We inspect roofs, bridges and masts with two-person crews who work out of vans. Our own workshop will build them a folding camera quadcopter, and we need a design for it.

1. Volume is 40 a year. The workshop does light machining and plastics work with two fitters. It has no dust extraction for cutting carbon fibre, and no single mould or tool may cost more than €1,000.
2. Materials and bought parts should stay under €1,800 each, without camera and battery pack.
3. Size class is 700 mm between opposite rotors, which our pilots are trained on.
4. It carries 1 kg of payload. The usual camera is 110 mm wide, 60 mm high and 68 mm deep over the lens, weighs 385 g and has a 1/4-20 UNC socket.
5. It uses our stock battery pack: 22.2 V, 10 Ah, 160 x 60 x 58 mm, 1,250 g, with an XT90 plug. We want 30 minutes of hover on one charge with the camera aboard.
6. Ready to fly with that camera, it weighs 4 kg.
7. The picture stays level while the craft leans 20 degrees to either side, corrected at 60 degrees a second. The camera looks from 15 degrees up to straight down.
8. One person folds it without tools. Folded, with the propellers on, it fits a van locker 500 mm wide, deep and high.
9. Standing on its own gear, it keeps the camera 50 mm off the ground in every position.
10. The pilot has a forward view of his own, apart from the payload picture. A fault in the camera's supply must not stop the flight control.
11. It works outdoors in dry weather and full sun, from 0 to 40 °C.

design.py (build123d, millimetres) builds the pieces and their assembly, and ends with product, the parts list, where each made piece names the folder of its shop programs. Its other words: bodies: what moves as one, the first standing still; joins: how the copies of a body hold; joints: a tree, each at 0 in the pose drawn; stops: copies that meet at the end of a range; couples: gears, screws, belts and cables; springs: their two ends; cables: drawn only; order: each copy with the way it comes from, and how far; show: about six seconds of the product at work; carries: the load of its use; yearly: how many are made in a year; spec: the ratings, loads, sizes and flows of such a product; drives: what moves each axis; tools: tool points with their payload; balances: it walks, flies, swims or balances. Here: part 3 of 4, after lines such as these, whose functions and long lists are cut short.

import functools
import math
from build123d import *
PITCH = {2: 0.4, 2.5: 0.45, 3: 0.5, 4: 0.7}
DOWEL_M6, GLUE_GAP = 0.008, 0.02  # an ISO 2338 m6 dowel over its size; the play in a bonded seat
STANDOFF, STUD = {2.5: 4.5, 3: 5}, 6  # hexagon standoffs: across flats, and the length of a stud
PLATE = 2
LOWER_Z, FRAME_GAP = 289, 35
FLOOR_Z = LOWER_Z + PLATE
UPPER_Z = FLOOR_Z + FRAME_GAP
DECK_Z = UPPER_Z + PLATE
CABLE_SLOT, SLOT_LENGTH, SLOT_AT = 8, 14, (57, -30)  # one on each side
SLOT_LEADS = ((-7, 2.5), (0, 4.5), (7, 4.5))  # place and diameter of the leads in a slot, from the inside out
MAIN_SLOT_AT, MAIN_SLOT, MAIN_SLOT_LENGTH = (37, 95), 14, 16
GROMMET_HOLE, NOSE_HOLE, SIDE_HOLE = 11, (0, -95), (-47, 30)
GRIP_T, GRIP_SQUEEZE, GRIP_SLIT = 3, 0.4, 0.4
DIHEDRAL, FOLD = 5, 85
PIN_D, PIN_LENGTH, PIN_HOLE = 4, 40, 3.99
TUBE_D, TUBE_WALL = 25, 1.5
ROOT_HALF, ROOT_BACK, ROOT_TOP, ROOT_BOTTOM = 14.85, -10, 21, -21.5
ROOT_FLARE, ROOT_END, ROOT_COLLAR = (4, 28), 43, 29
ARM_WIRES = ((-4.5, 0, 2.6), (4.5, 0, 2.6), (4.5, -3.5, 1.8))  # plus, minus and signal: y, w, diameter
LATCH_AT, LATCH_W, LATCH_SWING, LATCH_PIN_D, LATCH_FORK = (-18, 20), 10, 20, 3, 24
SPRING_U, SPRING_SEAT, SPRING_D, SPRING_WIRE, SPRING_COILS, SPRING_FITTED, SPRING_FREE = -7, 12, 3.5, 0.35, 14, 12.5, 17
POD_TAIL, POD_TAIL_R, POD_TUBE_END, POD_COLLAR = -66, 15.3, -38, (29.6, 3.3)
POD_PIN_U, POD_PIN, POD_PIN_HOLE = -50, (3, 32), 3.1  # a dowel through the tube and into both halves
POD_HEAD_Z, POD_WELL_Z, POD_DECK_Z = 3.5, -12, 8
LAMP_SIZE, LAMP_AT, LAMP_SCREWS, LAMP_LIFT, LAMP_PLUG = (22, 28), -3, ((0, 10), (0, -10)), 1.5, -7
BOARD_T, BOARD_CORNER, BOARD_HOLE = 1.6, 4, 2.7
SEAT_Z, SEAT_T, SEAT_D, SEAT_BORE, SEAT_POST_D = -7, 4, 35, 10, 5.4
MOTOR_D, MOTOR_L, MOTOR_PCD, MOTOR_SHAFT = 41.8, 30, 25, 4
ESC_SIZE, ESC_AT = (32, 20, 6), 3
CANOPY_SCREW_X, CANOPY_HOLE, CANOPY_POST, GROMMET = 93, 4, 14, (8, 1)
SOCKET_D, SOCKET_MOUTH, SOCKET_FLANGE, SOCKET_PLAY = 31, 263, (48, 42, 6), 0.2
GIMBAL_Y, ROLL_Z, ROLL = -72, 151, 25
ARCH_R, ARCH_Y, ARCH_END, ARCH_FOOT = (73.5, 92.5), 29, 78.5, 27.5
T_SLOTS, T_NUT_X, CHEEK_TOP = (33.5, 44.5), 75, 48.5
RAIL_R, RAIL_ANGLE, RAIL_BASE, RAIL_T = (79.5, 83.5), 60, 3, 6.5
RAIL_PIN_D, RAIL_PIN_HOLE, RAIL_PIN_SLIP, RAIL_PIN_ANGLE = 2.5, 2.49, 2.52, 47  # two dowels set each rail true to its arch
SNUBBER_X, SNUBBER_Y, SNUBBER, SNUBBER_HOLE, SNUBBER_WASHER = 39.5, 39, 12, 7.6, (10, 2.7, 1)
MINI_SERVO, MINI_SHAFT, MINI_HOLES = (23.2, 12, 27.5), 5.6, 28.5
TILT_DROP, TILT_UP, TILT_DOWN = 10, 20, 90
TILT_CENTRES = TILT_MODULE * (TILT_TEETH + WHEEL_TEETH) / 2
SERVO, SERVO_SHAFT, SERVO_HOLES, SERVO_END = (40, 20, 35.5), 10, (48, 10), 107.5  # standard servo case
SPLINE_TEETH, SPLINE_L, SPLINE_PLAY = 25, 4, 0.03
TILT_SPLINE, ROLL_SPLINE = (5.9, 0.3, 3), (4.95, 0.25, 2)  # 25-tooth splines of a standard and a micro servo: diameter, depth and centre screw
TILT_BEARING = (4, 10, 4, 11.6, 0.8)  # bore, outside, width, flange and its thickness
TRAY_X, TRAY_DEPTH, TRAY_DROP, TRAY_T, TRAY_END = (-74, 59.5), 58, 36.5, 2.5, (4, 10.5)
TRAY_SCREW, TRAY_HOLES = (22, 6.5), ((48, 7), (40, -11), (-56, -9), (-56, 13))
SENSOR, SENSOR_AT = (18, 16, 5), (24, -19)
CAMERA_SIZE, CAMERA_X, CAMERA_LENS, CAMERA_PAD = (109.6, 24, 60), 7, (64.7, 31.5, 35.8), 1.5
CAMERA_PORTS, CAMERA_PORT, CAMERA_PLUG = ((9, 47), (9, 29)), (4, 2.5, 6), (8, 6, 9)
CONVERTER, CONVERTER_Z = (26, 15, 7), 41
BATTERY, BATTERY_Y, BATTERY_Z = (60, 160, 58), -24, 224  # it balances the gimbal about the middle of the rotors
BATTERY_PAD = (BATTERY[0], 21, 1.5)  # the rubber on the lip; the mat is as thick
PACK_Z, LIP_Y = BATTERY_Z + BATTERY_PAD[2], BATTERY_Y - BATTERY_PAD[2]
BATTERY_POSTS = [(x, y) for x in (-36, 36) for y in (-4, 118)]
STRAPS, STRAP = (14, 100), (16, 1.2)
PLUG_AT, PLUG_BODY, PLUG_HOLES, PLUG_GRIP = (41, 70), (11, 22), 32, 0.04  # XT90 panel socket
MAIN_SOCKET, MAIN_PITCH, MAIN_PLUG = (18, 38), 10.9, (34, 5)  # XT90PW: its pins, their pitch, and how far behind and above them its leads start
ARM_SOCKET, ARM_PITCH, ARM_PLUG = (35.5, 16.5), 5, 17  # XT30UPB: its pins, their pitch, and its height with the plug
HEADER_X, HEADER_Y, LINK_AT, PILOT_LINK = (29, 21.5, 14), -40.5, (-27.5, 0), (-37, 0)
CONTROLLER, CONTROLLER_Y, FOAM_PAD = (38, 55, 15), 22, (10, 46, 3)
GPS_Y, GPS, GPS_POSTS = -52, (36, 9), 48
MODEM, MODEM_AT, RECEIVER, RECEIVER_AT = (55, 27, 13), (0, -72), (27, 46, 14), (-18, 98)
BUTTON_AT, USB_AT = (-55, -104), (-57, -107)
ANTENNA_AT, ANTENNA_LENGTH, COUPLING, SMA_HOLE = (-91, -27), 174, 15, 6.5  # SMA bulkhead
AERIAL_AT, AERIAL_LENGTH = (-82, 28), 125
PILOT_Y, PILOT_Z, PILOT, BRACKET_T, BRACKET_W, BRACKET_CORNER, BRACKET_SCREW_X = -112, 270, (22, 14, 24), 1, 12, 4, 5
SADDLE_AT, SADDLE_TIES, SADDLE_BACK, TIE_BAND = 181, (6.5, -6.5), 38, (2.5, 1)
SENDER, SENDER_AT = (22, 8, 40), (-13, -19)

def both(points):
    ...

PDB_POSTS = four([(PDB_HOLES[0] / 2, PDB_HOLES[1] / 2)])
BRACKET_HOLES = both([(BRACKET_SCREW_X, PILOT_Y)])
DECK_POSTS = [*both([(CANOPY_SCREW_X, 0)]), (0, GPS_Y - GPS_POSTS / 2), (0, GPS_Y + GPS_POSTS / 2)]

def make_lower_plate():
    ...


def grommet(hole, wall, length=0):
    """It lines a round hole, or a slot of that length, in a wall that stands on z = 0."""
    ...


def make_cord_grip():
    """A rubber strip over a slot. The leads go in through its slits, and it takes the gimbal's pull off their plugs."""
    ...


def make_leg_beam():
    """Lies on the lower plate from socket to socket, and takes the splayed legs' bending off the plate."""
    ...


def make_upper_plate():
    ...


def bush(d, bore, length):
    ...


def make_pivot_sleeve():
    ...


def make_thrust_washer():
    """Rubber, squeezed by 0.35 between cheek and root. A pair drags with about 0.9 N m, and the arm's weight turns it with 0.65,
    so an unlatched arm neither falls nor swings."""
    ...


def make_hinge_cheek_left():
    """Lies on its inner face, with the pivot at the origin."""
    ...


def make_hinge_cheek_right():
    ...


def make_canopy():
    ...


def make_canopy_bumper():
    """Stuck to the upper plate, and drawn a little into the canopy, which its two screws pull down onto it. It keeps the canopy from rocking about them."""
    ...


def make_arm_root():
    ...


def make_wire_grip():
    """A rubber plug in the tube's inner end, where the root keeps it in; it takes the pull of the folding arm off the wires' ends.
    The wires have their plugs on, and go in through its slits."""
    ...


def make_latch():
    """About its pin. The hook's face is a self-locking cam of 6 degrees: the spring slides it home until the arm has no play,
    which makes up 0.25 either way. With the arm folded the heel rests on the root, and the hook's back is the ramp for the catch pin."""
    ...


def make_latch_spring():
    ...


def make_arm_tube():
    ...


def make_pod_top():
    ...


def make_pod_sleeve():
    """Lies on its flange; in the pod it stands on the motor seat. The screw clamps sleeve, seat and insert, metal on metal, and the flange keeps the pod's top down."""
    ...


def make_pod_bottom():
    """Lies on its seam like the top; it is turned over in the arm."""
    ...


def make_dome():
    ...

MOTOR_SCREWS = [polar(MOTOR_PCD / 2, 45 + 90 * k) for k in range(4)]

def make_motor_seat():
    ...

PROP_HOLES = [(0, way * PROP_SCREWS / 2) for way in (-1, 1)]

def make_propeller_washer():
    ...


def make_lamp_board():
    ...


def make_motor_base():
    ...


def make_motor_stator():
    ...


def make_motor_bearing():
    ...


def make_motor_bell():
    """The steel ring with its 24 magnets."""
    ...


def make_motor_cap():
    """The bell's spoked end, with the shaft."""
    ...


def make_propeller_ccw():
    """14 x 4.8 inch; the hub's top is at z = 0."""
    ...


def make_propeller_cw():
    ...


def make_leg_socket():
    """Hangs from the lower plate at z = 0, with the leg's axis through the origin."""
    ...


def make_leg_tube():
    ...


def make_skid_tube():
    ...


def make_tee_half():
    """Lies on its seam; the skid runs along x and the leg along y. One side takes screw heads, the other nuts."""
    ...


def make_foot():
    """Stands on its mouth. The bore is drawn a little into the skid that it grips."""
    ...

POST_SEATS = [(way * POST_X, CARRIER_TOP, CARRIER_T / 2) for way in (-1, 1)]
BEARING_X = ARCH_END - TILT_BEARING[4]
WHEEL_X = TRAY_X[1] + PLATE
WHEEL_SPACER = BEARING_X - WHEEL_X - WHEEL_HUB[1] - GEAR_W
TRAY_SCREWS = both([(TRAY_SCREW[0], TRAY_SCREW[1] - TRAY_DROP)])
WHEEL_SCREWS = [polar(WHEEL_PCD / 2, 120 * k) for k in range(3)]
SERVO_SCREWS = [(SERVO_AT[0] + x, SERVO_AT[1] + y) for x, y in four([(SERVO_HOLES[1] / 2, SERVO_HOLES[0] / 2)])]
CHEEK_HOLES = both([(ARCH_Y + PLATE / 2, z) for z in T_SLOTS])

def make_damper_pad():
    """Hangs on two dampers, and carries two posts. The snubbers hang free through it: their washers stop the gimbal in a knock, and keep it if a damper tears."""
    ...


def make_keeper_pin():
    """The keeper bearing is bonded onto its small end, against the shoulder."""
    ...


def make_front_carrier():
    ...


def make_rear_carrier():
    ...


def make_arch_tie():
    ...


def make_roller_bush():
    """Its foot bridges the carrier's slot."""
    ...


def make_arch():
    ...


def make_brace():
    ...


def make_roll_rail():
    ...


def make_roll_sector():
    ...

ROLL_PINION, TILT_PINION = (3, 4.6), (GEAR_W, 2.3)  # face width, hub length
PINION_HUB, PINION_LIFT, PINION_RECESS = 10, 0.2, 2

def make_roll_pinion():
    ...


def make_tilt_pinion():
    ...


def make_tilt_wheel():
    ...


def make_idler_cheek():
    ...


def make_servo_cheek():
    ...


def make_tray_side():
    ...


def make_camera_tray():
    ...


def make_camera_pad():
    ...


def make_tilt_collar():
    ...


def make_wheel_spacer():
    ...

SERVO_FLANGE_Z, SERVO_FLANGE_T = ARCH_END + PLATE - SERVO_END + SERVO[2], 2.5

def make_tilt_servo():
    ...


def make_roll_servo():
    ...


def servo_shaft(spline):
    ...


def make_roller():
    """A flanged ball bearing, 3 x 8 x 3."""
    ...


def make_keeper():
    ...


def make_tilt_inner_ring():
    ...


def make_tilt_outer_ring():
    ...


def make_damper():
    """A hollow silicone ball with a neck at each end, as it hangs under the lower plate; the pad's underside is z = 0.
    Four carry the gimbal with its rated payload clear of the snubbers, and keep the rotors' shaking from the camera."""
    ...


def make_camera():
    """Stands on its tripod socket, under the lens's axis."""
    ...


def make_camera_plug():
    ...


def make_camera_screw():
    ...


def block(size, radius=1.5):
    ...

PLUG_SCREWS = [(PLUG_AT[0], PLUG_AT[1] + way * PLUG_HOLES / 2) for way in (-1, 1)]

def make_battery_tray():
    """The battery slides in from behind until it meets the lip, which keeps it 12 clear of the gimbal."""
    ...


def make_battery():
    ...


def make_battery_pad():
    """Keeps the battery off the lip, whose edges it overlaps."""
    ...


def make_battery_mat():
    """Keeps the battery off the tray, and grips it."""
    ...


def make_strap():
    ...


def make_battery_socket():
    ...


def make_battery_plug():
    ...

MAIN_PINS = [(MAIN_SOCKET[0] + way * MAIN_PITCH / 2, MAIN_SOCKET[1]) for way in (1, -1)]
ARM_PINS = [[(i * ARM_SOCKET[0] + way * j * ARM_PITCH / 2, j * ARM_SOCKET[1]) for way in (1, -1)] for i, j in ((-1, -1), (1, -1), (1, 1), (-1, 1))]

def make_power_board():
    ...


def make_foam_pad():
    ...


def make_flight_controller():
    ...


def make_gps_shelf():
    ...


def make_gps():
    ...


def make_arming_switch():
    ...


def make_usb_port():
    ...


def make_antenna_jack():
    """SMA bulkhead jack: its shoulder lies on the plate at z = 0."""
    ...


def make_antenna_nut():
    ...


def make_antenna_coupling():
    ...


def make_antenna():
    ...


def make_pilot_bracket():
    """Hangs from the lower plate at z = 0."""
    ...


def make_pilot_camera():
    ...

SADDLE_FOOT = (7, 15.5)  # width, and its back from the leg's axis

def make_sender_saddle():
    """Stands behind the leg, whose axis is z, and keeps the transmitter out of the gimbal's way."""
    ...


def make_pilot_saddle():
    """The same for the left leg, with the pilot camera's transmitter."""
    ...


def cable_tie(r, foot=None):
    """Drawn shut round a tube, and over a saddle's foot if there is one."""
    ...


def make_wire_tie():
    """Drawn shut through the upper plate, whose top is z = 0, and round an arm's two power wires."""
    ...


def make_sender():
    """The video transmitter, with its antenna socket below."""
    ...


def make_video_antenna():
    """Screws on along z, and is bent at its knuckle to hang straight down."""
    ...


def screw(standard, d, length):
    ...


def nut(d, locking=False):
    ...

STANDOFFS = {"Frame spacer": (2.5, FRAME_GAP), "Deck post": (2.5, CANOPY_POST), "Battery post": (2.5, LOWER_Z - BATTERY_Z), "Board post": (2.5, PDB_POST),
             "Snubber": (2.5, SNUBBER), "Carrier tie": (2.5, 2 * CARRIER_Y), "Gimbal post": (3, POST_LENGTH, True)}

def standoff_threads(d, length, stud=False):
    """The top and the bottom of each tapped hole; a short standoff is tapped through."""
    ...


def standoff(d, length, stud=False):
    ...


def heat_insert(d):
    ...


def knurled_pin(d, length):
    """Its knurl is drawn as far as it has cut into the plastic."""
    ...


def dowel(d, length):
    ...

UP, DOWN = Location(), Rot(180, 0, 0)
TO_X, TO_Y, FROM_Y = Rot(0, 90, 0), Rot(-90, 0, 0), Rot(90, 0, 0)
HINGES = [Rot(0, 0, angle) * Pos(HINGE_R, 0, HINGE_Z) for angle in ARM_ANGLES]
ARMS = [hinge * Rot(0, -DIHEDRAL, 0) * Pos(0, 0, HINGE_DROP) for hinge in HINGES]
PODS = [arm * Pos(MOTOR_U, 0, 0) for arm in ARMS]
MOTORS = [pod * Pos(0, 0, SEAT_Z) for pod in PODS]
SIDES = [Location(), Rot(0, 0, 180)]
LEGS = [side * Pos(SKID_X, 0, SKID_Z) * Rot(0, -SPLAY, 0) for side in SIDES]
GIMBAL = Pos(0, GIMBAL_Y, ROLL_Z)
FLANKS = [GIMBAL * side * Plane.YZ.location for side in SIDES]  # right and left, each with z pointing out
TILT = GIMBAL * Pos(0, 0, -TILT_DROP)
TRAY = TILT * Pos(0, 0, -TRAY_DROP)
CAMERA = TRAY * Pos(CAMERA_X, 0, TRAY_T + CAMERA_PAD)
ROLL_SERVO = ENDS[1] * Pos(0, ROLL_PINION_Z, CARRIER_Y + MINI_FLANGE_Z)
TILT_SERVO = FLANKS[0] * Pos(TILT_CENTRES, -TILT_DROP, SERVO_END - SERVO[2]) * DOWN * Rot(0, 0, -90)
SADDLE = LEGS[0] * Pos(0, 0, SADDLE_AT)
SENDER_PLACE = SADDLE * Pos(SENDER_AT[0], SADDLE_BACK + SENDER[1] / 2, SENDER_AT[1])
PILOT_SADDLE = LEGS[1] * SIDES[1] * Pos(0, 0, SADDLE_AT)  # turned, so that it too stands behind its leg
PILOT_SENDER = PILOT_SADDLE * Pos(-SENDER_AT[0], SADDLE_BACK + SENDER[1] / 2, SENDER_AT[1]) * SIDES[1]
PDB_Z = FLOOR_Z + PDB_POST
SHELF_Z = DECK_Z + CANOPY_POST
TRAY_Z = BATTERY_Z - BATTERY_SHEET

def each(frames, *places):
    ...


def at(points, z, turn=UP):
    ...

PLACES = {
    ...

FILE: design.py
    "Servo cheek": [FLANKS[0] * Pos(0, 0, ARCH_END)],
    "Idler cheek": [FLANKS[1] * Pos(0, 0, ARCH_END)],
    "Cheek screw": each(FLANKS, *at(CHEEK_HOLES, ARCH_END + PLATE)),
    "Cheek nut": each(FLANKS, *at(CHEEK_HOLES, T_NUT_X, DOWN)),
    "Tilt outer ring": each(FLANKS, Pos(0, -TILT_DROP, BEARING_X)),
    "Tilt inner ring": each(FLANKS, Pos(0, -TILT_DROP, BEARING_X)),
    "Tilt servo": [TILT_SERVO],
    "Tilt servo screw": each(FLANKS[:1], *at(SERVO_SCREWS, ARCH_END + PLATE + SERVO_FLANGE_T)),
    "Tilt servo nut": each(FLANKS[:1], *at(SERVO_SCREWS, ARCH_END, DOWN)),
    "Tilt shaft": [TILT_SERVO * Rot(0, 0, 90)],
    "Tilt pinion": [TILT_SERVO * Rot(0, 0, 90) * Pos(0, 0, PINION_LIFT)],
    "Roll pinion screw": [ROLL_SERVO * Pos(0, 0, PINION_LIFT + sum(ROLL_PINION) - PINION_RECESS)],
    "Tilt pinion screw": [TILT_SERVO * Pos(0, 0, PINION_LIFT + sum(TILT_PINION) - PINION_RECESS)],
    "Video converter": [FLANKS[1] * Pos(0, CONVERTER_Z, ARCH_END + PLATE)],
    "Tilt wheel": [FLANKS[0] * Pos(0, -TILT_DROP, WHEEL_X)],
    "Wheel screw": each([FLANKS[0] * Pos(0, -TILT_DROP, 0)], *at(WHEEL_SCREWS, TRAY_X[1], DOWN)),
    "Wheel spacer": [FLANKS[0] * Pos(0, -TILT_DROP, BEARING_X - WHEEL_SPACER)],
    "Wheel axle": [FLANKS[0] * Pos(0, -TILT_DROP, BEARING_X + TILT_BEARING[2])],
    "Tilt collar": [FLANKS[1] * Pos(0, -TILT_DROP, PLATE - TRAY_X[0])],
    "Idler axle": [FLANKS[1] * Pos(0, -TILT_DROP, BEARING_X + TILT_BEARING[2])],
    "Axle nut": [flank * Pos(0, -TILT_DROP, abs(x)) * DOWN for flank, x in zip(FLANKS, TRAY_X[::-1])],
    "Tray side": [flank * Pos(0, -TILT_DROP, abs(x)) for flank, x in zip(FLANKS, TRAY_X[::-1])],
    "Tray screw": [flank * Pos(y, z - TILT_DROP, abs(x) + PLATE) for flank, x in zip(FLANKS, TRAY_X[::-1]) for y, z in TRAY_SCREWS],
    "Camera tray": [TRAY],
    "Tray grommet": [TRAY * Pos(*TRAY_HOLES[0])],
    "Tray sensor": [TRAY * Pos(*SENSOR_AT, -SENSOR[2])],
    "Camera pad": [TRAY * Pos(CAMERA_X, 0, TRAY_T)],
    "Camera": [CAMERA],
    "Camera plug": [CAMERA * Pos(CAMERA_LENS[2], y, z) for y, z in CAMERA_PORTS],
    "Camera screw": [TRAY * Pos(CAMERA_X, 0, 0) * DOWN],
    "Battery post": at(BATTERY_POSTS, BATTERY_Z),
    "Battery post screw": at(BATTERY_POSTS, FLOOR_Z) + at(BATTERY_POSTS, TRAY_Z, DOWN),
    "Battery tray": [Pos(0, 0, TRAY_Z)],
    "Battery mat": [Pos(0, 0, BATTERY_Z)],
    "Battery pad": [Pos(0, LIP_Y, PACK_Z + BATTERY_PAD[1] / 2) * TO_Y],
    "Battery": [Pos(0, BATTERY_Y, PACK_Z)],
    "Strap": [Pos(0, y, BATTERY_Z) for y in STRAPS],
    "Battery socket": [Pos(*PLUG_AT, BATTERY_Z)],
    "Battery socket screw": at(PLUG_SCREWS, TRAY_Z, DOWN),
    "Battery plug": [Pos(*PLUG_AT, BATTERY_Z - 10)],
    "Board post": at(PDB_POSTS, FLOOR_Z),
    "Power board": [Pos(0, 0, PDB_Z)],
    "Board screw": at(PDB_POSTS, LOWER_Z, DOWN) + at(PDB_POSTS, PDB_Z + BOARD_T),
    "Foam pad": at(both([(13, CONTROLLER_Y)]), DECK_Z),
    "Flight controller": [Pos(0, CONTROLLER_Y, DECK_Z + FOAM_PAD[2])],
    "GPS shelf": [Pos(0, GPS_Y, SHELF_Z)],
    "Shelf screw": at(DECK_POSTS[2:], SHELF_Z + PLATE),
    "GPS receiver": [Pos(0, GPS_Y, SHELF_Z + PLATE)],
    "Telemetry modem": [Pos(*MODEM_AT, FLOOR_Z)],
    "Radio receiver": [Pos(*RECEIVER_AT, FLOOR_Z)],
    "Arming switch": [Pos(*BUTTON_AT, DECK_Z) * Rot(0, 0, 45)],
    "USB port": [Pos(*USB_AT, FLOOR_Z) * Rot(0, 0, 45)],
    "Antenna jack": [Pos(*ANTENNA_AT, FLOOR_Z)],
    "Antenna nut": [Pos(*ANTENNA_AT, LOWER_Z) * DOWN],
    "Antenna coupling": [Pos(*ANTENNA_AT, LOWER_Z - 4)],
    "Antenna": [Pos(*ANTENNA_AT, LOWER_Z - 4 - COUPLING)],
    "Pilot bracket": [Pos(0, PILOT_Y, LOWER_Z)],
    "Bracket screw": at(BRACKET_HOLES, LOWER_Z - BRACKET_T, DOWN),
    "Bracket nut": at(BRACKET_HOLES, FLOOR_Z),
    "Pilot camera": [Pos(0, PILOT_Y, PILOT_Z)],
    "Pilot screw": [Pos(0, PILOT_Y, PILOT_Z) * side * Pos(PILOT[0] / 2 + BRACKET_T, 0, 0) * TO_X for side in SIDES],
    "Transmitter saddle": [SADDLE],
    "Pilot saddle": [PILOT_SADDLE],
    "Saddle tie": each([SADDLE, PILOT_SADDLE], *(Pos(0, 0, z) for z in SADDLE_TIES)),
    "Socket tie": [LEGS[0] * Pos(0, 0, SOCKET_MOUTH + 3)],
    "Video transmitter": [SENDER_PLACE, PILOT_SENDER],
    "Video antenna": each([SENDER_PLACE, PILOT_SENDER], Pos(0, 0, -SENDER[2] / 2 - 1)),
}


def copies(name, shape):
    return [place * shape for place in PLACES[name]]


if __name__ == "__main__":
    assembly = Compound(children=[
        *copies("Lower plate", make_lower_plate()),  # Lower plate
        *copies("Upper plate", make_upper_plate()),  # Upper plate
        *copies("Cord grip", make_cord_grip()),  # Cord grip
        *copies("Lead grommet", grommet(MAIN_SLOT, PLATE, MAIN_SLOT_LENGTH)),  # Lead grommet
        *copies("Floor grommet", grommet(GROMMET_HOLE, PLATE)),  # Floor grommet
        *copies("Leg beam", make_leg_beam()),  # Leg beam
        *copies("Wire tie", make_wire_tie()),  # Wire tie
        *copies("Frame spacer", standoff(*STANDOFFS["Frame spacer"])),  # Frame spacer
        *copies("Lower screw", screw("ISO7380", 2.5, 8)),  # Lower screw
        *copies("Upper screw", screw("ISO7380", 2.5, 8)),  # Upper screw
        *copies("Deck post", standoff(*STANDOFFS["Deck post"])),  # Deck post
        *copies("Deck screw", screw("ISO7380", 2.5, 8)),  # Deck screw
        *copies("Canopy", make_canopy()),  # Canopy
        *copies("Canopy bumper", make_canopy_bumper()),  # Canopy bumper
        *copies("Canopy washer", bush(GROMMET[0], 2.6, GROMMET[1])),  # Canopy washer
        *copies("Canopy screw", screw("ISO7380", 2.5, 10)),  # Canopy screw
        *copies("Hinge cheek left", make_hinge_cheek_left()),  # Hinge cheek left
        *copies("Hinge cheek right", make_hinge_cheek_right()),  # Hinge cheek right
        *copies("Pivot sleeve", make_pivot_sleeve()),  # Pivot sleeve
        *copies("Pivot screw", screw("ISO10642", 3, 12)),  # Pivot screw
        *copies("Thrust washer", make_thrust_washer()),  # Thrust washer
        *copies("Stop pin", dowel(PIN_D + DOWEL_M6, PIN_LENGTH)),  # Stop pin
        *copies("Catch pin", dowel(PIN_D + DOWEL_M6, PIN_LENGTH)),  # Catch pin
        *copies("Arm root", make_arm_root()),  # Arm root
        *copies("Wire grip", make_wire_grip()),  # Wire grip
        *copies("Latch", make_latch()),  # Latch
        *copies("Latch pin", knurled_pin(LATCH_PIN_D, LATCH_FORK)),  # Latch pin
        *copies("Latch spring", make_latch_spring()),  # Latch spring
        *copies("Arm tube", make_arm_tube()),  # Arm tube
        *copies("Root bolt", screw("ISO7380", 3, 35)),  # Root bolt
        *copies("Root nut", nut(3, locking=True)),  # Root nut
        *copies("Collar screw", screw("ISO4762", 2.5, 10)),  # Collar screw
        *copies("Collar nut", nut(2.5, locking=True)),  # Collar nut
        *copies("Pod top", make_pod_top()),  # Pod top
        *copies("Pod bottom", make_pod_bottom()),  # Pod bottom
        *copies("Pod pin", dowel(POD_PIN[0] + DOWEL_M6, POD_PIN[1])),  # Pod pin
        *copies("Pod sleeve", make_pod_sleeve()),  # Pod sleeve
        *copies("Pod screw", screw("ISO4762", 2.5, 16)),  # Pod screw
        *copies("Pod insert", heat_insert(2.5)),  # Pod insert
        *copies("Dome", make_dome()),  # Dome
        *copies("Dome screw", screw("TAPPING", 2.2, 9.5)),  # Dome screw
        *copies("Lamp board", make_lamp_board()),  # Lamp board
        *copies("Lamp screw", screw("TAPPING", 2.2, 6.5)),  # Lamp screw
        *copies("Speed controller", block(ESC_SIZE)),  # Speed controller
        *copies("Motor seat", make_motor_seat()),  # Motor seat
        *copies("Motor screw", screw("ISO10642", 3, 8)),  # Motor screw
        *copies("Motor base", make_motor_base()),  # Motor base
        *copies("Motor stator", make_motor_stator()),  # Motor stator
        *copies("Motor bearing", make_motor_bearing()),  # Motor bearing
        *copies("Motor bell", make_motor_bell()),  # Motor bell
        *copies("Motor cap", make_motor_cap()),  # Motor cap
        *copies("Propeller ccw", make_propeller_ccw()),  # Propeller ccw

        *copies("Propeller cw", make_propeller_cw()),  # Propeller cw
        *copies("Propeller washer", make_propeller_washer()),  # Propeller washer
        *copies("Propeller screw", screw("ISO10642", 3, 10)),  # Propeller screw
        *copies("Leg socket", make_leg_socket()),  # Leg socket
        *copies("Socket screw", screw("ISO7380", 3, 12)),  # Socket screw
        *copies("Leg tube", make_leg_tube()),  # Leg tube
        *copies("Leg bolt", screw("ISO7380", 3, 35)),  # Leg bolt
        *copies("Leg nut", nut(3, locking=True)),  # Leg nut
        *copies("Tee half", make_tee_half()),  # Tee half
        *copies("Tee screw", screw("ISO4762", 2.5, 10)),  # Tee screw
        *copies("Tee nut", nut(2.5, locking=True)),  # Tee nut
        *copies("Skid tube", make_skid_tube()),  # Skid tube
        *copies("Foot", make_foot()),  # Foot
        *copies("Hanger screw", screw("ISO7380", 2.5, 8)),  # Hanger screw
        *copies("Snubber", standoff(*STANDOFFS["Snubber"])),  # Snubber
        *copies("Snubber washer", bush(*SNUBBER_WASHER)),  # Snubber washer
        *copies("Snubber screw", screw("ISO7380", 2.5, 6)),  # Snubber screw
        *copies("Damper", make_damper()),  # Damper
        *copies("Damper pad", make_damper_pad()),  # Damper pad
        *copies("Post screw", screw("ISO7380", 3, 8)),  # Post screw
        *copies("Gimbal post", standoff(*STANDOFFS["Gimbal post"])),  # Gimbal post
        *copies("Front carrier", make_front_carrier()),  # Front carrier
        *copies("Rear carrier", make_rear_carrier()),  # Rear carrier
        *copies("Carrier tie", standoff(*STANDOFFS["Carrier tie"])),  # Carrier tie
        *copies("Carrier screw", screw("ISO7380", 2.5, 12)),  # Carrier screw
        *copies("Roller bush", make_roller_bush()),  # Roller bush
        *copies("Roller", make_roller()),  # Roller
        *copies("Roller screw", screw("ISO7380", 3, 25)),  # Roller screw
        *copies("Roller nut", nut(3, locking=True)),  # Roller nut
        *copies("Keeper pin", make_keeper_pin()),  # Keeper pin
        *copies("Keeper", make_keeper()),  # Keeper
        *copies("Roll servo", make_roll_servo()),  # Roll servo
        *copies("Roll servo screw", screw("ISO4762", 2, 6)),  # Roll servo screw
        *copies("Roll shaft", servo_shaft(ROLL_SPLINE)),  # Roll shaft
        *copies("Roll pinion", make_roll_pinion()),  # Roll pinion
        *copies("Arch", make_arch()),  # Arch
        *copies("Roll rail", make_roll_rail()),  # Roll rail
        *copies("Roll sector", make_roll_sector()),  # Roll sector
        *copies("Rail pin", dowel(RAIL_PIN_D + DOWEL_M6, RAIL_BASE + PLATE)),  # Rail pin
        *copies("Arch tie", make_arch_tie()),  # Arch tie
        *copies("Tie screw", screw("ISO7380", 2.5, 12)),  # Tie screw
        *copies("Brace", make_brace()),  # Brace
        *copies("Rail screw", screw("ISO7380", 2.5, 8)),  # Rail screw
        *copies("Brace screw", screw("ISO7380", 2.5, 10)),  # Brace screw
        *copies("Brace nut", nut(2.5, locking=True)),  # Brace nut
        *copies("Servo cheek", make_servo_cheek()),  # Servo cheek
        *copies("Idler cheek", make_idler_cheek()),  # Idler cheek
        *copies("Cheek screw", screw("ISO7380", 2.5, 8)),  # Cheek screw
        *copies("Cheek nut", nut(2.5)),  # Cheek nut
        *copies("Tilt outer ring", make_tilt_outer_ring()),  # Tilt outer ring
        *copies("Tilt inner ring", make_tilt_inner_ring()),  # Tilt inner ring
        *copies("Tilt servo", make_tilt_servo()),  # Tilt servo
        *copies("Tilt servo screw", screw("ISO7380", 3, 10)),  # Tilt servo screw
        *copies("Tilt servo nut", nut(3, locking=True)),  # Tilt servo nut
        *copies("Tilt shaft", servo_shaft(TILT_SPLINE)),  # Tilt shaft
        *copies("Tilt pinion", make_tilt_pinion()),  # Tilt pinion
        *copies("Roll pinion screw", screw("ISO4762", 2, 6)),  # Roll pinion screw
        *copies("Tilt pinion screw", screw("ISO7380", 3, 8)),  # Tilt pinion screw
        *copies("Video converter", block(CONVERTER)),  # Video converter
        *copies("Tilt wheel", make_tilt_wheel()),  # Tilt wheel
        *copies("Wheel screw", screw("ISO7380", 2.5, 8)),  # Wheel screw
        *copies("Wheel spacer", make_wheel_spacer()),  # Wheel spacer
        *copies("Wheel axle", screw("ISO7380", 4, 30)),  # Wheel axle
        *copies("Tilt collar", make_tilt_collar()),  # Tilt collar
        *copies("Idler axle", screw("ISO7380", 4, 14)),  # Idler axle
        *copies("Axle nut", nut(4, locking=True)),  # Axle nut
        *copies("Tray side", make_tray_side()),  # Tray side
        *copies("Tray screw", screw("ISO7380", 2.5, 6)),  # Tray screw
        *copies("Camera tray", make_camera_tray()),  # Camera tray
        *copies("Tray grommet", grommet(GROMMET_HOLE, TRAY_T)),  # Tray grommet
        *copies("Tray sensor", block(SENSOR)),  # Tray sensor
        *copies("Camera pad", make_camera_pad()),  # Camera pad
        *copies("Camera", make_camera()),  # Camera
        *copies("Camera plug", make_camera_plug()),  # Camera plug
        *copies("Camera screw", make_camera_screw()),  # Camera screw
        *copies("Battery post", standoff(*STANDOFFS["Battery post"])),  # Battery post
        *copies("Battery post screw", screw("ISO7380", 2.5, 8)),  # Battery post screw
        *copies("Battery tray", make_battery_tray()),  # Battery tray
        *copies("Battery mat", make_battery_mat()),  # Battery mat
        *copies("Battery pad", make_battery_pad()),  # Battery pad
        *copies("Battery", make_battery()),  # Battery
        *copies("Strap", make_strap()),  # Strap
        *copies("Battery socket", make_battery_socket()),  # Battery socket
        *copies("Battery socket screw", screw("ISO7380", 2.5, 6)),  # Battery socket screw
        *copies("Battery plug", make_battery_plug()),  # Battery plug
        *copies("Board post", standoff(*STANDOFFS["Board post"])),  # Board post
        *copies("Power board", make_power_board()),  # Power board
        *copies("Board screw", screw("ISO7380", 2.5, 6)),  # Board screw
        *copies("Foam pad", make_foam_pad()),  # Foam pad
        *copies("Flight controller", make_flight_controller()),  # Flight controller
        *copies("GPS shelf", make_gps_shelf()),  # GPS shelf
        *copies("Shelf screw", screw("ISO7380", 2.5, 8)),  # Shelf screw
        *copies("GPS receiver", make_gps()),  # GPS receiver
        *copies("Telemetry modem", block(MODEM)),  # Telemetry modem
        *copies("Radio receiver", block(RECEIVER)),  # Radio receiver
        *copies("Arming switch", make_arming_switch()),  # Arming switch
        *copies("USB port", make_usb_port()),  # USB port
        *copies("Antenna jack", make_antenna_jack()),  # Antenna jack
        *copies("Antenna nut", make_antenna_nut()),  # Antenna nut
        *copies("Antenna coupling", make_antenna_coupling()),  # Antenna coupling
        *copies("Antenna", make_antenna()),  # Antenna
        *copies("Pilot bracket", make_pilot_bracket()),  # Pilot bracket
        *copies("Bracket screw", screw("ISO7380", 2.5, 8)),  # Bracket screw
        *copies("Bracket nut", nut(2.5, locking=True)),  # Bracket nut
        *copies("Pilot camera", make_pilot_camera()),  # Pilot camera
        *copies("Pilot screw", screw("ISO4762", 2, 5)),  # Pilot screw
        *copies("Transmitter saddle", make_sender_saddle()),  # Transmitter saddle
        *copies("Pilot saddle", make_pilot_saddle()),  # Pilot saddle
        *copies("Saddle tie", cable_tie(TUBE_D / 2, SADDLE_FOOT)),  # Saddle tie
        *copies("Socket tie", cable_tie(SOCKET_D / 2)),  # Socket tie
        *copies("Video transmitter", make_sender()),  # Video transmitter
        *copies("Video antenna", make_video_antenna()),  # Video antenna
    ])


# ---------------------------------------------------------------- the product

ARM_NUMBERS = (1, 2, 3, 4)


def share(name, k=1, of=1):
    """The copies of a piece that belong to the k-th of so many arms, legs or ends."""
    count = len(PLACES[name]) // of
    return [f"{name}-{count * (k - 1) + i + 1}" for i in range(count)]


def named(*names, k=1, of=1):
    return [copy for name in names for copy in share(name, k, of)]


def point(frame, x=0, y=0, z=0):
    return [round(v, 3) for v in (frame * Pos(x, y, z)).position]


def way(frame, x=0, y=0, z=1):
    return [round(v, 6) for v in ((frame * Pos(x, y, z)).position - frame.position).normalized()]


def propeller(k):
    return f"Propeller {'ccw' if k % 2 else 'cw'}-{(k + 1) // 2}"


def made(name, material, finish, **more):
    return {name: {"folder": name.lower().replace(" ", "_"), "material": material, "finish": finish, **more}}


def standard(what, *names, finish="blackened steel"):
    return {name: {"bought": what, "finish": finish} for name in names}


def unit(name, what, finish, grams, *threads, **more):
    return {name: {"bought": what, "finish": finish, "grams": grams, **({"threads": list(threads)} if threads else {}), **more}}


def thread(d, start, end, male=False, pitch=None):
    return {"male": male, "d": d, "pitch": pitch or PITCH[d], "from": list(start), "to": list(end)}


def standoff_unit(name, d, length, stud=False):
    threads = [thread(d, (0, 0, high), (0, 0, low)) for high, low in standoff_threads(d, length, stud)] + [thread(d, (0, 0, 0), (0, 0, -STUD), male=True)] * stud
    grams = round(0.0021 * STANDOFF[d] ** 2 * length, 1)
    return unit(name, f"aluminium hexagon standoff M{d} x {length}, {'male and female' if stud else 'female'}", BRIGHT, grams, *threads)


LAMINATE, ALUMINIUM = "phenolic laminate", "aluminium 6061-T6"
CARBON, BLACK, BRIGHT, ANODISED, ORANGE = "#262626 plastic", "#2b2b2b plastic", "aluminium", "#3a3a38 anodised aluminium", "#ff8c14 plastic"
MOTOR = "outrunner motor 3510, 400 rpm/V, 22.2 V 18 A, with its two ball bearings"
TILT_DRIVE = "digital servo 40 x 20, metal gears, potentiometer, 270 degrees, 6 V 2 A, 1.6 N m"
ROLL_DRIVE = "multi-turn bus servo 23 x 12, metal gears, magnetic encoder, 6 V 1.2 A, 0.44 N m"
TILT_RINGS, WHIP = "flanged ball bearing 4 x 10 x 4", "dipole antenna 900 MHz with SMA coupling"
SMA, TRIPOD = 25.4 / 36, 25.4 / 20  # pitches of 1/4-36 UNS and 1/4-20 UNC

pieces = {}
for entry in [
    *(made(name, LAMINATE, CARBON) for name in ("Lower plate", "Upper plate", "Arm tube", "Leg tube", "Skid tube", "Damper pad", "Arch", "Brace", "Servo cheek", "Idler cheek",
                                                "Tray side", "GPS shelf")),
    *(made(name, ALUMINIUM, BRIGHT) for name in ("Roller bush", "Pod sleeve", "Tilt collar", "Wheel spacer", "Motor seat", "Propeller washer", "Roll rail", "Roll sector", "Leg beam")),
    *(made(name, ALUMINIUM, ANODISED) for name in ("Hinge cheek left", "Hinge cheek right", "Arch tie", "Camera tray", "Tilt wheel")),
    *(made(name, ALUMINIUM, ANODISED, threads=[thread(3, (x, y, z), (x, y - 8, z)) for x, y, z in POST_SEATS]) for name in ("Front carrier", "Rear carrier")),
    *(made(name, "ASA", BLACK) for name in ("Arm root", "Pod top", "Pod bottom", "Leg socket", "Tee half", "Transmitter saddle", "Pilot saddle")),
    made("Canopy", "ASA", "white plastic"),
    made("Dome", "resin", "#e6e6e6 plastic"),
    made("Latch", "ASA", ORANGE),
    made("Thrust washer", "rubber CR", "#ff8c14 rubber"),
    made("Roll pinion", "brass C360", "brass"),
    *(made(name, "stainless steel 303", "stainless steel") for name in ("Pivot sleeve", "Keeper pin", "Tilt pinion")),
    made("Latch spring", "stainless steel 304", "stainless steel"),
    *(made(name, "aluminium 5052-H32", "#2b2b2b anodised aluminium") for name in ("Pilot bracket", "Battery tray")),
    *(made(name, "rubber EPDM", "black rubber") for name in ("Foot", "Camera pad", "Battery mat", "Battery pad", "Cord grip", "Wire grip")),
    made("Foam pad", "foam", "white foam"),
    made("Power board", "FR4", "green"),
    made("Lamp board", "FR4", "white"),
    # Screws in tapped metal, and the plain nuts in the arches' slots, are set with medium threadlocker, which is not listed as a join
    standard("ISO7380 M2.5x6", "Tray screw", "Battery socket screw", "Board screw", "Snubber screw"),
    standard("ISO7380 M2.5x8", "Lower screw", "Upper screw", "Deck screw", "Rail screw", "Cheek screw", "Wheel screw", "Battery post screw", "Shelf screw", "Bracket screw", "Hanger screw"),
    standard("ISO7380 M2.5x10", "Canopy screw", "Brace screw"),
    standard("ISO7380 M2.5x12", "Carrier screw", "Tie screw"),
    standard("ISO7380 M3x8", "Post screw", "Tilt pinion screw"),
    standard("ISO7380 M3x10", "Tilt servo screw"),
    standard("ISO7380 M3x12", "Socket screw"),
    standard("ISO7380 M3x25", "Roller screw"),
    standard("ISO7380 M3x35", "Root bolt", "Leg bolt"),
    standard("ISO7380 M4x14", "Idler axle", finish="stainless steel"),
    standard("ISO7380 M4x30", "Wheel axle", finish="stainless steel"),
    standard("ISO4762 M2x5", "Pilot screw"),
    standard("ISO4762 M2x6", "Roll servo screw", "Roll pinion screw"),
    standard("ISO4762 M2.5x10", "Collar screw", "Tee screw"),
    standard("ISO4762 M2.5x16", "Pod screw"),
    standard("ISO10642 M3x8", "Motor screw"),
    standard("ISO10642 M3x10", "Propeller screw"),
    standard("ISO10642 M3x12", "Pivot screw"),
    standard("TAPPING 2.2x6.5", "Lamp screw", finish="stainless steel"),
    standard("TAPPING 2.2x9.5", "Dome screw", finish="stainless steel"),
    standard("ISO4032 M2.5", "Cheek nut", finish="stainless steel"),
    standard("ISO10511 M2.5", "Collar nut", "Tee nut", "Brace nut", "Bracket nut", finish="stainless steel"),
    standard("ISO10511 M3", "Root nut", "Leg nut", "Tilt servo nut", "Roller nut", finish="stainless steel"),
    standard("ISO10511 M4", "Axle nut", finish="stainless steel"),
    standard("INSERT M2.5x4", "Pod insert", finish="brass"),
    standard("ISO2338 2.5x5", "Rail pin", finish="stainless steel"),
    standard("ISO2338 3x32", "Pod pin", finish="stainless steel"),
    standard("ISO2338 4x40", "Stop pin", "Catch pin", finish="stainless steel"),
    *(standoff_unit(name, *sizes) for name, sizes in STANDOFFS.items()),
    unit("Snubber washer", "large steel washer 2.7 x 10 x 1", "blackened steel", 0.6),
    unit("Latch pin", "knurled pin for plastics 3 x 24", "stainless steel", 1.3),
    standard("BEARING 683", "Keeper", finish="steel"),
    unit("Roller", "flanged ball bearing 3 x 8 x 3", "steel", 0.8),
    unit("Tilt inner ring", TILT_RINGS, "steel", 0.5),
    unit("Tilt outer ring", TILT_RINGS, "steel", 1),
    unit("Lead grommet", "oval rubber grommet 30 x 14", "black rubber", 0.8, material="rubber EPDM"),
    *(unit(name, f"rubber grommet 11 x 8 for {wall} mm", "black rubber", 0.4, material="rubber EPDM") for name, wall in (("Floor grommet", PLATE), ("Tray grommet", TRAY_T))),
    unit("Canopy bumper", "self-adhesive rubber bumper 10 x 10", "black rubber", 0.9, material="rubber EPDM"),
    unit("Canopy washer", "rubber washer 2.6 x 8 x 1", "black rubber", 0.1, material="rubber EPDM"),
    unit("Motor base", MOTOR, "black anodised aluminium", 14, *(thread(3, (x, y, 0), (x, y, -4)) for x, y in MOTOR_SCREWS)),
    unit("Motor stator", MOTOR, "copper", 58),
    unit("Motor bearing", MOTOR, "steel", 1),
    unit("Motor bell", MOTOR, "blackened steel", 32),
    unit("Motor cap", MOTOR, BRIGHT, 12, *(thread(3, (x, y, -MOTOR_L), (x, y, 6 - MOTOR_L)) for x, y in PROP_HOLES)),
    unit("Propeller ccw", "carbon propeller 14 x 4.8, anticlockwise", "#4a4c4c plastic", 19),
    unit("Propeller cw", "carbon propeller 14 x 4.8, clockwise", "#4a4c4c plastic", 19),
    unit("Speed controller", "brushless speed controller 6S 40 A with 5 V output, on thermal tape", "black plastic", 18),
    unit("Damper", "hollow silicone gimbal damper ball 14 mm, for 600 g, 10 N/mm", "black rubber", 1, material="silicone"),
    unit("Roll servo", ROLL_DRIVE, "black plastic", 18),
    unit("Roll shaft", ROLL_DRIVE, "brass", 2, thread(ROLL_SPLINE[2], (0, 0, SPLINE_L), (0, 0, SPLINE_L - 7))),
    unit("Tilt servo", TILT_DRIVE, "black plastic", 50),
    unit("Tilt shaft", TILT_DRIVE, "brass", 2, thread(TILT_SPLINE[2], (0, 0, SPLINE_L), (0, 0, SPLINE_L - 7))),
    unit("Camera", "mirrorless camera with 16-50 mm zoom and its own battery", "#1c1c1c plastic", 385, thread(6.35, (0, 0, 0), (0, 0, 6), pitch=TRIPOD)),
    unit("Camera screw", "camera screw 1/4-20 UNC", "stainless steel", 4, thread(6.35, (0, 0, 0), (0, 0, -8.5), male=True, pitch=TRIPOD)),
    unit("Camera plug", "micro HDMI or remote plug", "black plastic", 2),
    unit("Video converter", "HDMI to composite video converter 12 V 1 W", "black plastic", 6),
    unit("Tray sensor", "inertial sensor for a gimbal 6 V 0.1 W, serial, with shutter port", "black plastic", 3),
    unit("Battery", "lithium polymer battery pack 6S 22.2 V 10 Ah 10 C, with 100 A fuse, protection board and thermistor", "#333638 plastic", 1250),
    unit("Strap", "hook-and-loop battery strap 16 mm", "black fabric", 5, material="fabric", flexible=True),
    unit("Battery socket", "XT90 panel socket 90 A", "black plastic", 12, *(thread(2.5, (0, side * PLUG_HOLES / 2, 0), (0, side * PLUG_HOLES / 2, 3.5)) for side in (-1, 1))),
    unit("Battery plug", "XT90 anti-spark plug 90 A", "black plastic", 8),
    unit("Flight controller", "flight controller 5 V 2 W with inertial unit and barometer", "dark grey plastic", 37),
    unit("GPS receiver", "satellite receiver with compass 5 V 0.3 W", "black plastic", 20),
    unit("Telemetry modem", "telemetry modem 900 MHz 5 V 4 W", "dark grey plastic", 20),
    unit("Radio receiver", "16-channel radio receiver 5 V 0.5 W", "black plastic", 17),
    unit("Arming switch", "arming push button with buzzer 5 V", "dark grey plastic", 4),
    unit("USB port", "micro USB extension socket", "steel", 3),
    unit("Antenna jack", "SMA bulkhead jack", "brass", 3, thread(6.35, (0, 0, 0), (0, 0, -11), male=True, pitch=SMA)),
    unit("Antenna nut", "SMA panel nut", "brass", 0.5, thread(6.35, (0, 0, 0), (0, 0, 2), pitch=SMA)),
    unit("Antenna coupling", WHIP, "nickel", 5, thread(6.35, (0, 0, 0), (0, 0, -5), pitch=SMA)),
    unit("Antenna", WHIP, "black plastic", 16),
    unit("Pilot camera", "pilot camera 12 V 1 W", "black plastic", 12, *(thread(2, (side * PILOT[0] / 2, 0, 0), (side * (PILOT[0] / 2 - 5), 0, 0)) for side in (-1, 1))),
    unit("Video transmitter", "video transmitter 5.8 GHz 12 V 3 W", "black plastic", 18, thread(6.35, (0, 0, -SENDER[2] / 2), (0, 0, -SENDER[2] / 2 - 6), male=True, pitch=SMA)),
    unit("Video antenna", "hinged dipole antenna 5.8 GHz, SMA", "black plastic", 10, thread(6.35, (0, 0, 0), (0, 0, -5), pitch=SMA)),
    *(unit(name, "cable tie 2.5 mm", "black plastic", 0.3, material="PA6", flexible=True) for name in ("Wire tie", "Saddle tie", "Socket tie")),
]:
    pieces.update(entry)

ARM_PIECES = ("Arm root", "Wire grip", "Latch pin", "Latch spring", "Arm tube", "Root bolt", "Root nut", "Collar screw", "Collar nut", "Pod top", "Pod bottom", "Pod pin", "Pod sleeve", "Pod screw",
              "Pod insert", "Dome", "Dome screw", "Lamp board", "Lamp screw", "Speed controller", "Motor seat", "Motor screw", "Motor base", "Motor stator", "Motor bearing")
bodies = {
    "frame": ["Lower plate-1"],
    "roll frame": named("Arch", "Roll rail", "Roll sector", "Rail pin", "Arch tie", "Tie screw", "Brace", "Rail screw", "Brace screw", "Brace nut", "Servo cheek", "Idler cheek", "Cheek screw", "Cheek nut",
                        "Tilt outer ring", "Tilt servo", "Tilt servo screw", "Tilt servo nut", "Video converter"),
    "roll pinion": ["Roll shaft-1", "Roll pinion-1", "Roll pinion screw-1"],
    "tilt pinion": ["Tilt shaft-1", "Tilt pinion-1", "Tilt pinion screw-1"],
    "cradle": named("Tilt inner ring", "Tilt wheel", "Wheel screw", "Wheel spacer", "Wheel axle", "Tilt collar", "Idler axle", "Axle nut", "Tray side", "Tray screw", "Camera tray",
                    "Tray grommet", "Tray sensor", "Camera pad", "Camera", "Camera plug", "Camera screw"),
}
joints = [
    {"name": "roll", "type": "hinge", "on": "frame", "moves": "roll frame", "at": point(GIMBAL), "axis": [0, 1, 0], "range": [-ROLL, ROLL]},
    {"name": "tilt", "type": "hinge", "on": "roll frame", "moves": "cradle", "at": point(TILT), "axis": [1, 0, 0], "range": [-TILT_UP, TILT_DOWN]},
    {"name": "roll pinion", "type": "hinge", "on": "frame", "moves": "roll pinion", "at": point(ROLL_SERVO), "axis": [0, 1, 0]},
    {"name": "tilt pinion", "type": "hinge", "on": "roll frame", "moves": "tilt pinion", "at": point(TILT_SERVO), "axis": [1, 0, 0]},
]
drives = [
    {"joint": "roll", "by": ["Roll servo-1", "Roll shaft-1"], "rated": 1.2, "peak": 3.5, "speed": 70},
    {"joint": "tilt", "by": ["Tilt servo-1", "Tilt shaft-1"], "rated": 1.0, "peak": 3.0, "speed": 120},
]
joins = [
    *([f"Foot-{i}", f"Skid tube-{(i + 1) // 2}", "press"] for i in range(1, 5)),
    ["Tilt outer ring-1", "Servo cheek-1", "press"], ["Tilt outer ring-2", "Idler cheek-1", "press"],
    *([f"Rail pin-{i}", "Roll rail-1" if i < 3 else "Roll sector-1", "press"] for i in range(1, 5)),
    # Retaining compound
    *([f"Keeper pin-{i}", other, "glue"] for i in range(1, 5) for other in (f"Keeper-{i}", "Front carrier-1" if i < 3 else "Rear carrier-1")),
    *([pad, other, "glue"] for pad in share("Foam pad") for other in ("Upper plate-1", "Flight controller-1")),
    *([copy, "Lower plate-1", "glue"] for copy in named("Telemetry modem", "Radio receiver", "USB port", "Cord grip")),
    *([bumper, "Upper plate-1", "glue"] for bumper in share("Canopy bumper")),
    ["Arming switch-1", "Upper plate-1", "glue"], ["GPS receiver-1", "GPS shelf-1", "glue"], ["Video converter-1", "Idler cheek-1", "glue"], ["Tray sensor-1", "Camera tray-1", "glue"],
    ["Video transmitter-1", "Transmitter saddle-1", "glue"], ["Video transmitter-2", "Pilot saddle-1", "glue"], ["Camera pad-1", "Camera tray-1", "glue"], *([pad, "Battery tray-1", "glue"] for pad in named("Battery mat", "Battery pad")),
    *([band_name, other, "tie"] for band_name in share("Saddle tie", 1, 2) for other in ("Leg tube-1", "Transmitter saddle-1")),
    *([band_name, other, "tie"] for band_name in share("Saddle tie", 2, 2) for other in ("Leg tube-2", "Pilot saddle-1")),
    ["Socket tie-1", "Leg socket-1", "tie"], *([band_name, "Upper plate-1", "tie"] for band_name in share("Wire tie")),
    # The straps shut by hook and loop, and the plugs hold by their sprung contacts; both are opened by hand
    *([strap, other, "tie"] for strap in share("Strap") for other in ("Battery-1", "Battery tray-1")),
    *([plug, "Camera-1", "press"] for plug in share("Camera plug")), ["Battery plug-1", "Battery socket-1", "press"],
]
stops, springs = [], []
for k, hinge, arm, motor in zip(ARM_NUMBERS, HINGES, ARMS, MOTORS):
    across = way(hinge, 0, 1, 0)
    bodies[f"arm {k}"] = named(*ARM_PIECES, k=k, of=4)
    bodies[f"latch {k}"] = [f"Latch-{k}"]
    bodies[f"rotor {k}"] = [propeller(k), *named("Motor bell", "Motor cap", "Propeller washer", "Propeller screw", k=k, of=4)]
    joints += [
        # Two opposite arms fold as the craft stands; for all four it is lifted, and the blades are turned by 45 degrees.
        {"name": f"fold {k}", "type": "hinge", "on": "frame", "moves": f"arm {k}", "at": point(hinge), "axis": across, "range": [0, FOLD],
         "after": {f"latch {k}": LATCH_SWING}, "holds_by": [f"Latch-{k}", f"Catch pin-{k}"]},
        # With its arm folded the latch shuts 9 degrees past this range, onto its heel
        {"name": f"latch {k}", "type": "hinge", "on": f"arm {k}", "moves": f"latch {k}", "at": point(arm, LATCH_AT[0], 0, LATCH_AT[1]), "axis": across, "range": [0, LATCH_SWING]},
        {"name": f"rotor {k}", "type": "hinge", "on": f"arm {k}", "moves": f"rotor {k}", "at": point(motor), "axis": way(motor)},
    ]
    drives.append({"joint": f"rotor {k}", "by": [f"Motor stator-{k}", f"Motor bell-{k}"], "rated": 0.25, "peak": 0.42, "speed": 44400})
    stops += [{"joint": f"fold {k}", "at": 0, "between": [f"Arm root-{k}", f"Stop pin-{k}"]}, {"joint": f"fold {k}", "at": FOLD, "between": [f"Arm root-{k}", "Lower plate-1"]},
              {"joint": f"latch {k}", "at": 0, "between": [f"Latch-{k}", f"Catch pin-{k}"]}, {"joint": f"latch {k}", "at": LATCH_SWING, "between": [f"Latch-{k}", f"Arm root-{k}"]}]
    springs.append({"copy": f"Latch spring-{k}", "from": [f"arm {k}", point(arm, SPRING_U, 0, SPRING_SEAT)], "to": [f"latch {k}", point(arm, SPRING_U, 0, SPRING_SEAT + SPRING_FITTED)]})
    joins += [[f"{pin}-{k}", f"Hinge cheek {side}-{k}", "press"] for pin in ("Stop pin", "Catch pin") for side in ("left", "right")]
    joins += [[insert, f"Pod bottom-{k}", "press"] for insert in share("Pod insert", k, 4)]
    joins += [[f"Arm root-{k}", f"Arm tube-{k}", "clamp"], [f"Wire grip-{k}", f"Arm tube-{k}", "press"], [f"Latch pin-{k}", f"Arm root-{k}", "press"], [f"Speed controller-{k}", f"Motor seat-{k}", "glue"]]


def lead(d, finish, *stations):
    """A cable through stations of (body, frame, point, direction)."""
    return {"d": d, "finish": finish, "through": [[body, point(frame, *spot), way(frame, *heading)] for body, frame, spot, heading in stations]}


def fixed(spot, heading, body="frame"):
    return body, Location(), spot, heading


def header(side, i):
    """The sockets along the power board's front edge, three on the left (-1) and three on the right (1), from the outside in."""
    return side * HEADER_X[i], HEADER_Y, PDB_TOP


PDB_TOP, PORT_Z = PDB_Z + BOARD_T, DECK_Z + FOAM_PAD[2] + 6
RED, DARK, SLEEVE = "#c8281e rubber", "black rubber", "#4b4b44 rubber"
X, Y, Z, NX, NY, NZ = (1, 0, 0), (0, 1, 0), (0, 0, 1), (-1, 0, 0), (0, -1, 0), (0, 0, -1)

# Supply rails
#   22.2 V, 72 A peak: battery with its 100 A fuse > XT90 plug (the isolator) > 10 AWG > XT90 socket and shunts on the power board > XT30 plug and 16 AWG pair for each arm, 18 A
#     > speed controller > three 18 AWG leads > motor
#   The power board has five converters. Each has a 2 A fuse of its own and limits its own output, so that no fault of the payload reaches the flight controller.
#   5 V, 3 A: > link lead > flight controller > satellite receiver, radio receiver, modem, arming button, USB port; it does not leave the frame
#   6 V, 3 A: > sleeved lead > tilt servo, 2 A
#   6 V, 3 A: > roll servo, 1.2 A, and sleeved lead > tray sensor > the camera's shutter port
#   12 V, 1 A: > video converter and the payload's video transmitter
#   12 V, 1 A: > pilot camera and its own video transmitter, which gets the picture through the board
#   5 V, 0.1 A: each speed controller > its lamp board
#   The servos and the tray sensor reach the flight controller through the link lead. The roll servo's encoder knows only one of its turns:
#     at power-up the controller finds which from the tray sensor's lean against its own.
#   Every lead ends in a keyed plug under a window of the upper plate: JST PH for 12 V and XH for 6 V, no two alike. Plugs are drawn only at the camera and the battery
#   The arming button, the radio's kill switch and the failsafe cut the signal to all four speed controllers.
cables = []
for k, hinge, arm, pod, tie in zip(ARM_NUMBERS, HINGES, ARMS, PODS, PLACES["Wire tie"]):
    body = f"arm {k}"
    sx, sy = (math.copysign(1, v) for v in point(hinge)[:2])
    esc_back, esc_z = ESC_AT - ESC_SIZE[0] / 2, SEAT_Z + SEAT_T
    run = lambda y, z: [(body, arm, (ROOT_BACK, y, z), X), (body, arm, (ROOT_END, y, z), X), (body, pod, (POD_TUBE_END, y, z), X), (body, pod, (esc_back, y, esc_z + 4.5 + z * 0.8), X)]
    # Between the cheeks each wire hangs in a loop, which the folding arm draws out.
    loop = lambda y, z: [("frame", hinge, (-43, 3 * y, -4), X), ("frame", hinge, (-32, 2 * y, 5.5), (0.2, -0.1 * y, 1)), ("frame", hinge, (-20, 1.1 * y, 14.5 + z), X), *run(y, z)]
    for finish, (y, z, d), pin in zip((RED, DARK), ARM_WIRES, ARM_PINS[k - 1]):
        cables.append(lead(d, finish, fixed((*pin, PDB_TOP), Z), fixed((*pin, PDB_TOP + ARM_PLUG), Z), fixed((pin[0], sy * 28, DECK_Z + 3), (0, sy, 0)), ("frame", tie, (0, y / 3, d / 2), X),
                           ("frame", tie, (9, 0.9 * y, 2.6), (1, 0.1 * y, -0.1)), ("frame", hinge, (-50, 1.9 * y, 23.5), NZ), ("frame", hinge, (-51.5, 2.3 * y, 6), NZ), *loop(y, z)))
    y, z, d = ARM_WIRES[-1]
    cables.append(lead(d, "#e6e6e6 rubber", fixed((sx * CONTROLLER[0] / 2, CONTROLLER_Y - 16 + sy * 4, PORT_Z), (sx, 0, 0)), fixed((sx * 32, sy * 24, PORT_Z), (sx * 0.4, sy, 0)),
                       ("frame", hinge, (-63, 0, 39.5), (1, 0, -0.2)), ("frame", hinge, (-53.5, 0, 28), NZ), ("frame", hinge, (-53, -4, 6), (0.1, -0.3, -1)),
                       ("frame", hinge, (-44, -7, -4), X), ("frame", hinge, (-33, -1, 1), (0.4, 1, 1)), *loop(y, z)[2:]))
    for y in (-2, 0, 2):
        cables.append(lead(1.8, DARK, (body, pod, (esc_back, y, 1), NX), (body, pod, (-23.5, y, 1), NX), (body, pod, (-29, y, -4.5), NZ), (body, pod, (-23.5, y, -10), X), (body, pod, (-19.8, y, -10), X)))
    for finish, y in ((RED, -1), (DARK, 1)):
        cables.append(lead(1.2, finish, (body, pod, (esc_back, 8 * y, 0), NX), (body, pod, (-21, 4 * y, 7), Z), (body, pod, (-20, 2.5 * y, 14), (0.3, -0.3 * y, 1)), (body, pod, (-14.5, y, 20.5), X),
                           (body, pod, (LAMP_AT + LAMP_PLUG, y, POD_DECK_Z + LAMP_LIFT + BOARD_T + 2), NZ)))
# The battery's leads leave its rear face, so that it slides out with them.
PACK_BACK = BATTERY_Y + BATTERY[1]
for finish, x, low, side, (pin_x, pin_y) in ((RED, -22, -4, -1, MAIN_PINS[0]), (DARK, 22, 13, 1, MAIN_PINS[1])):
    plug_y, slot_y, behind = PLUG_AT[1] + side * MAIN_PITCH / 2, MAIN_SLOT_AT[1] + side * MAIN_PITCH / 2, pin_y + MAIN_PLUG[0]
    cables += [
        lead(5, finish, fixed((x, PACK_BACK, PACK_Z + 12), Y), fixed((x, PACK_BACK + 22, PACK_Z - 10), NZ), fixed((low, PACK_BACK + 18, 90), (0.06, -0.1, -1)), fixed((low, PACK_BACK - 14, 64), NY),
             fixed((low - 2, plug_y + 10, 118), (-0.05, -0.2, 1)), fixed((low - 2, plug_y, 156), (0.1, 0, 1)), fixed((PLUG_AT[0], plug_y, BATTERY_Z - 22), Z)),
        lead(5, finish, fixed((PLUG_AT[0], plug_y, BATTERY_Z + 12), Z), fixed((MAIN_SLOT_AT[0], slot_y, LOWER_Z), Z), fixed((pin_x, behind, PDB_TOP + MAIN_PLUG[1]), NY),
             fixed((pin_x, pin_y, PDB_TOP), (0, -1, -0.7))),
    ]


def through_floor(side, i):
    """From a socket of the power board over and down through the cord grip on its side."""
    (x, y, z), end = header(side, i), side * (SLOT_AT[0] + SLOT_LEADS[i][0])
    return [fixed((x, y, z), Z), fixed(((x + end) / 2, (y + SLOT_AT[1]) / 2, z + 9 + 4.5 * i), (end - x, SLOT_AT[1] - y, 0)), fixed((end, SLOT_AT[1], FLOOR_Z + 2 * GRIP_T), NZ), fixed((end, SLOT_AT[1], LOWER_Z), NZ)]


def on_gimbal(spot, heading, body="frame"):
    """A station given from the middle of the roll axis."""
    return body, GIMBAL, spot, heading


def between_arches(side):
    """From a cord grip over the rear arch, and out again between the carriers."""
    return [on_gimbal((side * x, y, z), (side * u, v, w)) for x, y, z, u, v, w in ((55, 42, 122, -0.3, -0.2, -1), (45, 24, 106, -0.4, -1, -0.5), (40, -1, 90, 0.1, -0.7, -1), (57, -13, 71, 1, -0.5, -0.6))]


FC_FRONT, FC_BACK = CONTROLLER_Y - CONTROLLER[1] / 2, CONTROLLER_Y + CONTROLLER[1] / 2
ROLLING, CONVERTER_X = "roll frame", ARCH_END + PLATE + CONVERTER[2] / 2
cables += [
    # Link, satellite receiver, radio receiver, its aerial, modem, arming button, USB port, antenna
    lead(2.5, DARK, fixed((*LINK_AT, PDB_TOP), Z), fixed((-29, 1, UPPER_Z), Z), fixed((-CONTROLLER[0] / 2, CONTROLLER_Y - 16, PORT_Z + 4), X)),
    lead(2, DARK, fixed((12, FC_FRONT, PORT_Z + 4), NY), fixed((12, GPS_Y + 13.4, SHELF_Z + PLATE + 4), NY)),
    lead(2, "#e6e6e6 rubber", fixed((-12, FC_BACK, PORT_Z), Y), fixed((-16, 84, DECK_Z), (0, 0.5, -1)), fixed((*RECEIVER_AT, FLOOR_Z + RECEIVER[2]), NZ)),
    lead(2.5, DARK, fixed((RECEIVER_AT[0], RECEIVER_AT[1] - RECEIVER[1] / 2, FLOOR_Z + 4), NY), fixed((-42, 44, FLOOR_Z + 3), (-1, -1, 0)), fixed((-72, 28, FLOOR_Z + 10), NX),
         fixed((*AERIAL_AT, FLOOR_Z), NZ), fixed((*AERIAL_AT, LOWER_Z - AERIAL_LENGTH), NZ)),
    lead(2, DARK, fixed((8, FC_FRONT, PORT_Z - 3), NY), fixed((8, -82, PORT_Z - 2), NY), fixed((12, -97, UPPER_Z - 4), (0, -0.2, -1)), fixed((14, MODEM_AT[1] - MODEM[1] / 2, FLOOR_Z + 7), Y)),
    lead(1.6, DARK, fixed((-15, FC_FRONT, PORT_Z - 3), NY), fixed((-22, -70, DECK_Z + 4), (-0.4, -1, 0)), ("frame", PLACES["Arming switch"][0], (6.5, 0, 4), NX)),
    lead(2, DARK, fixed((-8, FC_FRONT, PORT_Z - 3), NY), fixed((-8, -76, PORT_Z - 2), NY), fixed((-20, -91, UPPER_Z), (-0.4, -0.2, -1)), fixed((-34, -90, 306), (-0.6, 0, -1)),
         ("frame", PLACES["USB port"][0], (7, 0, 3), NX)),
    lead(2, "#b08050 rubber", fixed((-20, MODEM_AT[1] + MODEM[1] / 2, FLOOR_Z + 6), Y), fixed((-42, -43, FLOOR_Z + 6), (-1, 0.3, 0)), fixed((-68, -36, FLOOR_Z + 10), (-1, 0.3, 0.5)),
         fixed((-84, -30, FLOOR_Z + 17), (-1, 0.4, 0)), fixed((*ANTENNA_AT, FLOOR_Z + 8), NZ)),
    # Pilot camera, the payload's video transmitter and the pilot's
    lead(2, DARK, fixed(header(-1, 2), Z), fixed((-6, -68, PDB_TOP + 15), (0.25, -1, 0)), fixed((*NOSE_HOLE, FLOOR_Z + 6), NZ), fixed((*NOSE_HOLE, LOWER_Z - 3), NZ), fixed((0, PILOT_Y + PILOT[1] / 2, PILOT_Z + 6), NY)),
    lead(SLOT_LEADS[0][1], DARK, *through_floor(1, 0), fixed((51, -20, 262), (0.1, 1, -1)), fixed((56, 2, 244), (0.3, 1, -0.8)), fixed((78, 38, 205), (0.5, 0.2, -1)), ("frame", SENDER_PLACE, (0, 0, SENDER[2] / 2), NZ)),
    lead(2.5, DARK, fixed((*PILOT_LINK, PDB_TOP), Z), fixed((-47, 13, PDB_TOP + 9), (-0.2, 1, 0)), fixed((*SIDE_HOLE, FLOOR_Z + 6), NZ), fixed((*SIDE_HOLE, LOWER_Z - 3), NZ),
         fixed((-78, 38, 205), (-0.5, 0.2, -1)), ("frame", PILOT_SENDER, (0, 0, SENDER[2] / 2), NZ)),
    # Roll servo: behind the rear arch and in under it, where nothing sweeps
    lead(SLOT_LEADS[0][1], DARK, *through_floor(-1, 0), fixed((-42, -26, 250), (0.3, 0, -1)), fixed((-32, -27, 218), (0.7, 0, -1)), on_gimbal((-15, 30, 57), NY), on_gimbal((-26, 7, 59), (-0.3, -1, 0.5)),
         ("frame", ROLL_SERVO, (MINI_SHAFT + MINI_SERVO[0] / 2, 0, 4 - MINI_SERVO[2]), NX)),
    # Payload video, board to converter and converter to camera; tilt servo; tray sensor and shutter. The sleeved leads hang in loops, which the roll draws out.
    lead(SLOT_LEADS[1][1], SLEEVE, *through_floor(-1, 1), *between_arches(-1), on_gimbal((-76, -20, 61), (-1, 0.3, -0.2), ROLLING), on_gimbal((-86, -5, 62), (-0.1, 1, 0), ROLLING),
         on_gimbal((-CONVERTER_X, 9, CONVERTER_Z + CONVERTER[1] / 2), NZ, ROLLING)),
    lead(3.5, DARK, on_gimbal((-CONVERTER_X, 0, CONVERTER_Z - CONVERTER[1] / 2), NZ, ROLLING), on_gimbal((-73, 3, 23), (1, 0.3, 0.1), ROLLING), on_gimbal((-45, 20, 37), (1, 0.3, 0.1), ROLLING),
         on_gimbal((33, 30, 26), (1, 0, -0.2), ROLLING), on_gimbal((61, 20, 13), (0, -1, -0.8), "cradle"), ("cradle", PLACES["Camera plug"][0], (CAMERA_PLUG[0], 0, 0), NX)),

    lead(SLOT_LEADS[1][1], SLEEVE, *through_floor(1, 1), *between_arches(1), on_gimbal((91, -22, 62), (1, 0, -0.3), ROLLING), on_gimbal((113, -16, 24), (0.1, 0.1, -1), ROLLING),
         on_gimbal((111, -9, -4), (-0.2, 0.4, -1), ROLLING), on_gimbal((SERVO_END - 5, TILT_CENTRES - SERVO[1] / 2, -18), Y, ROLLING)),
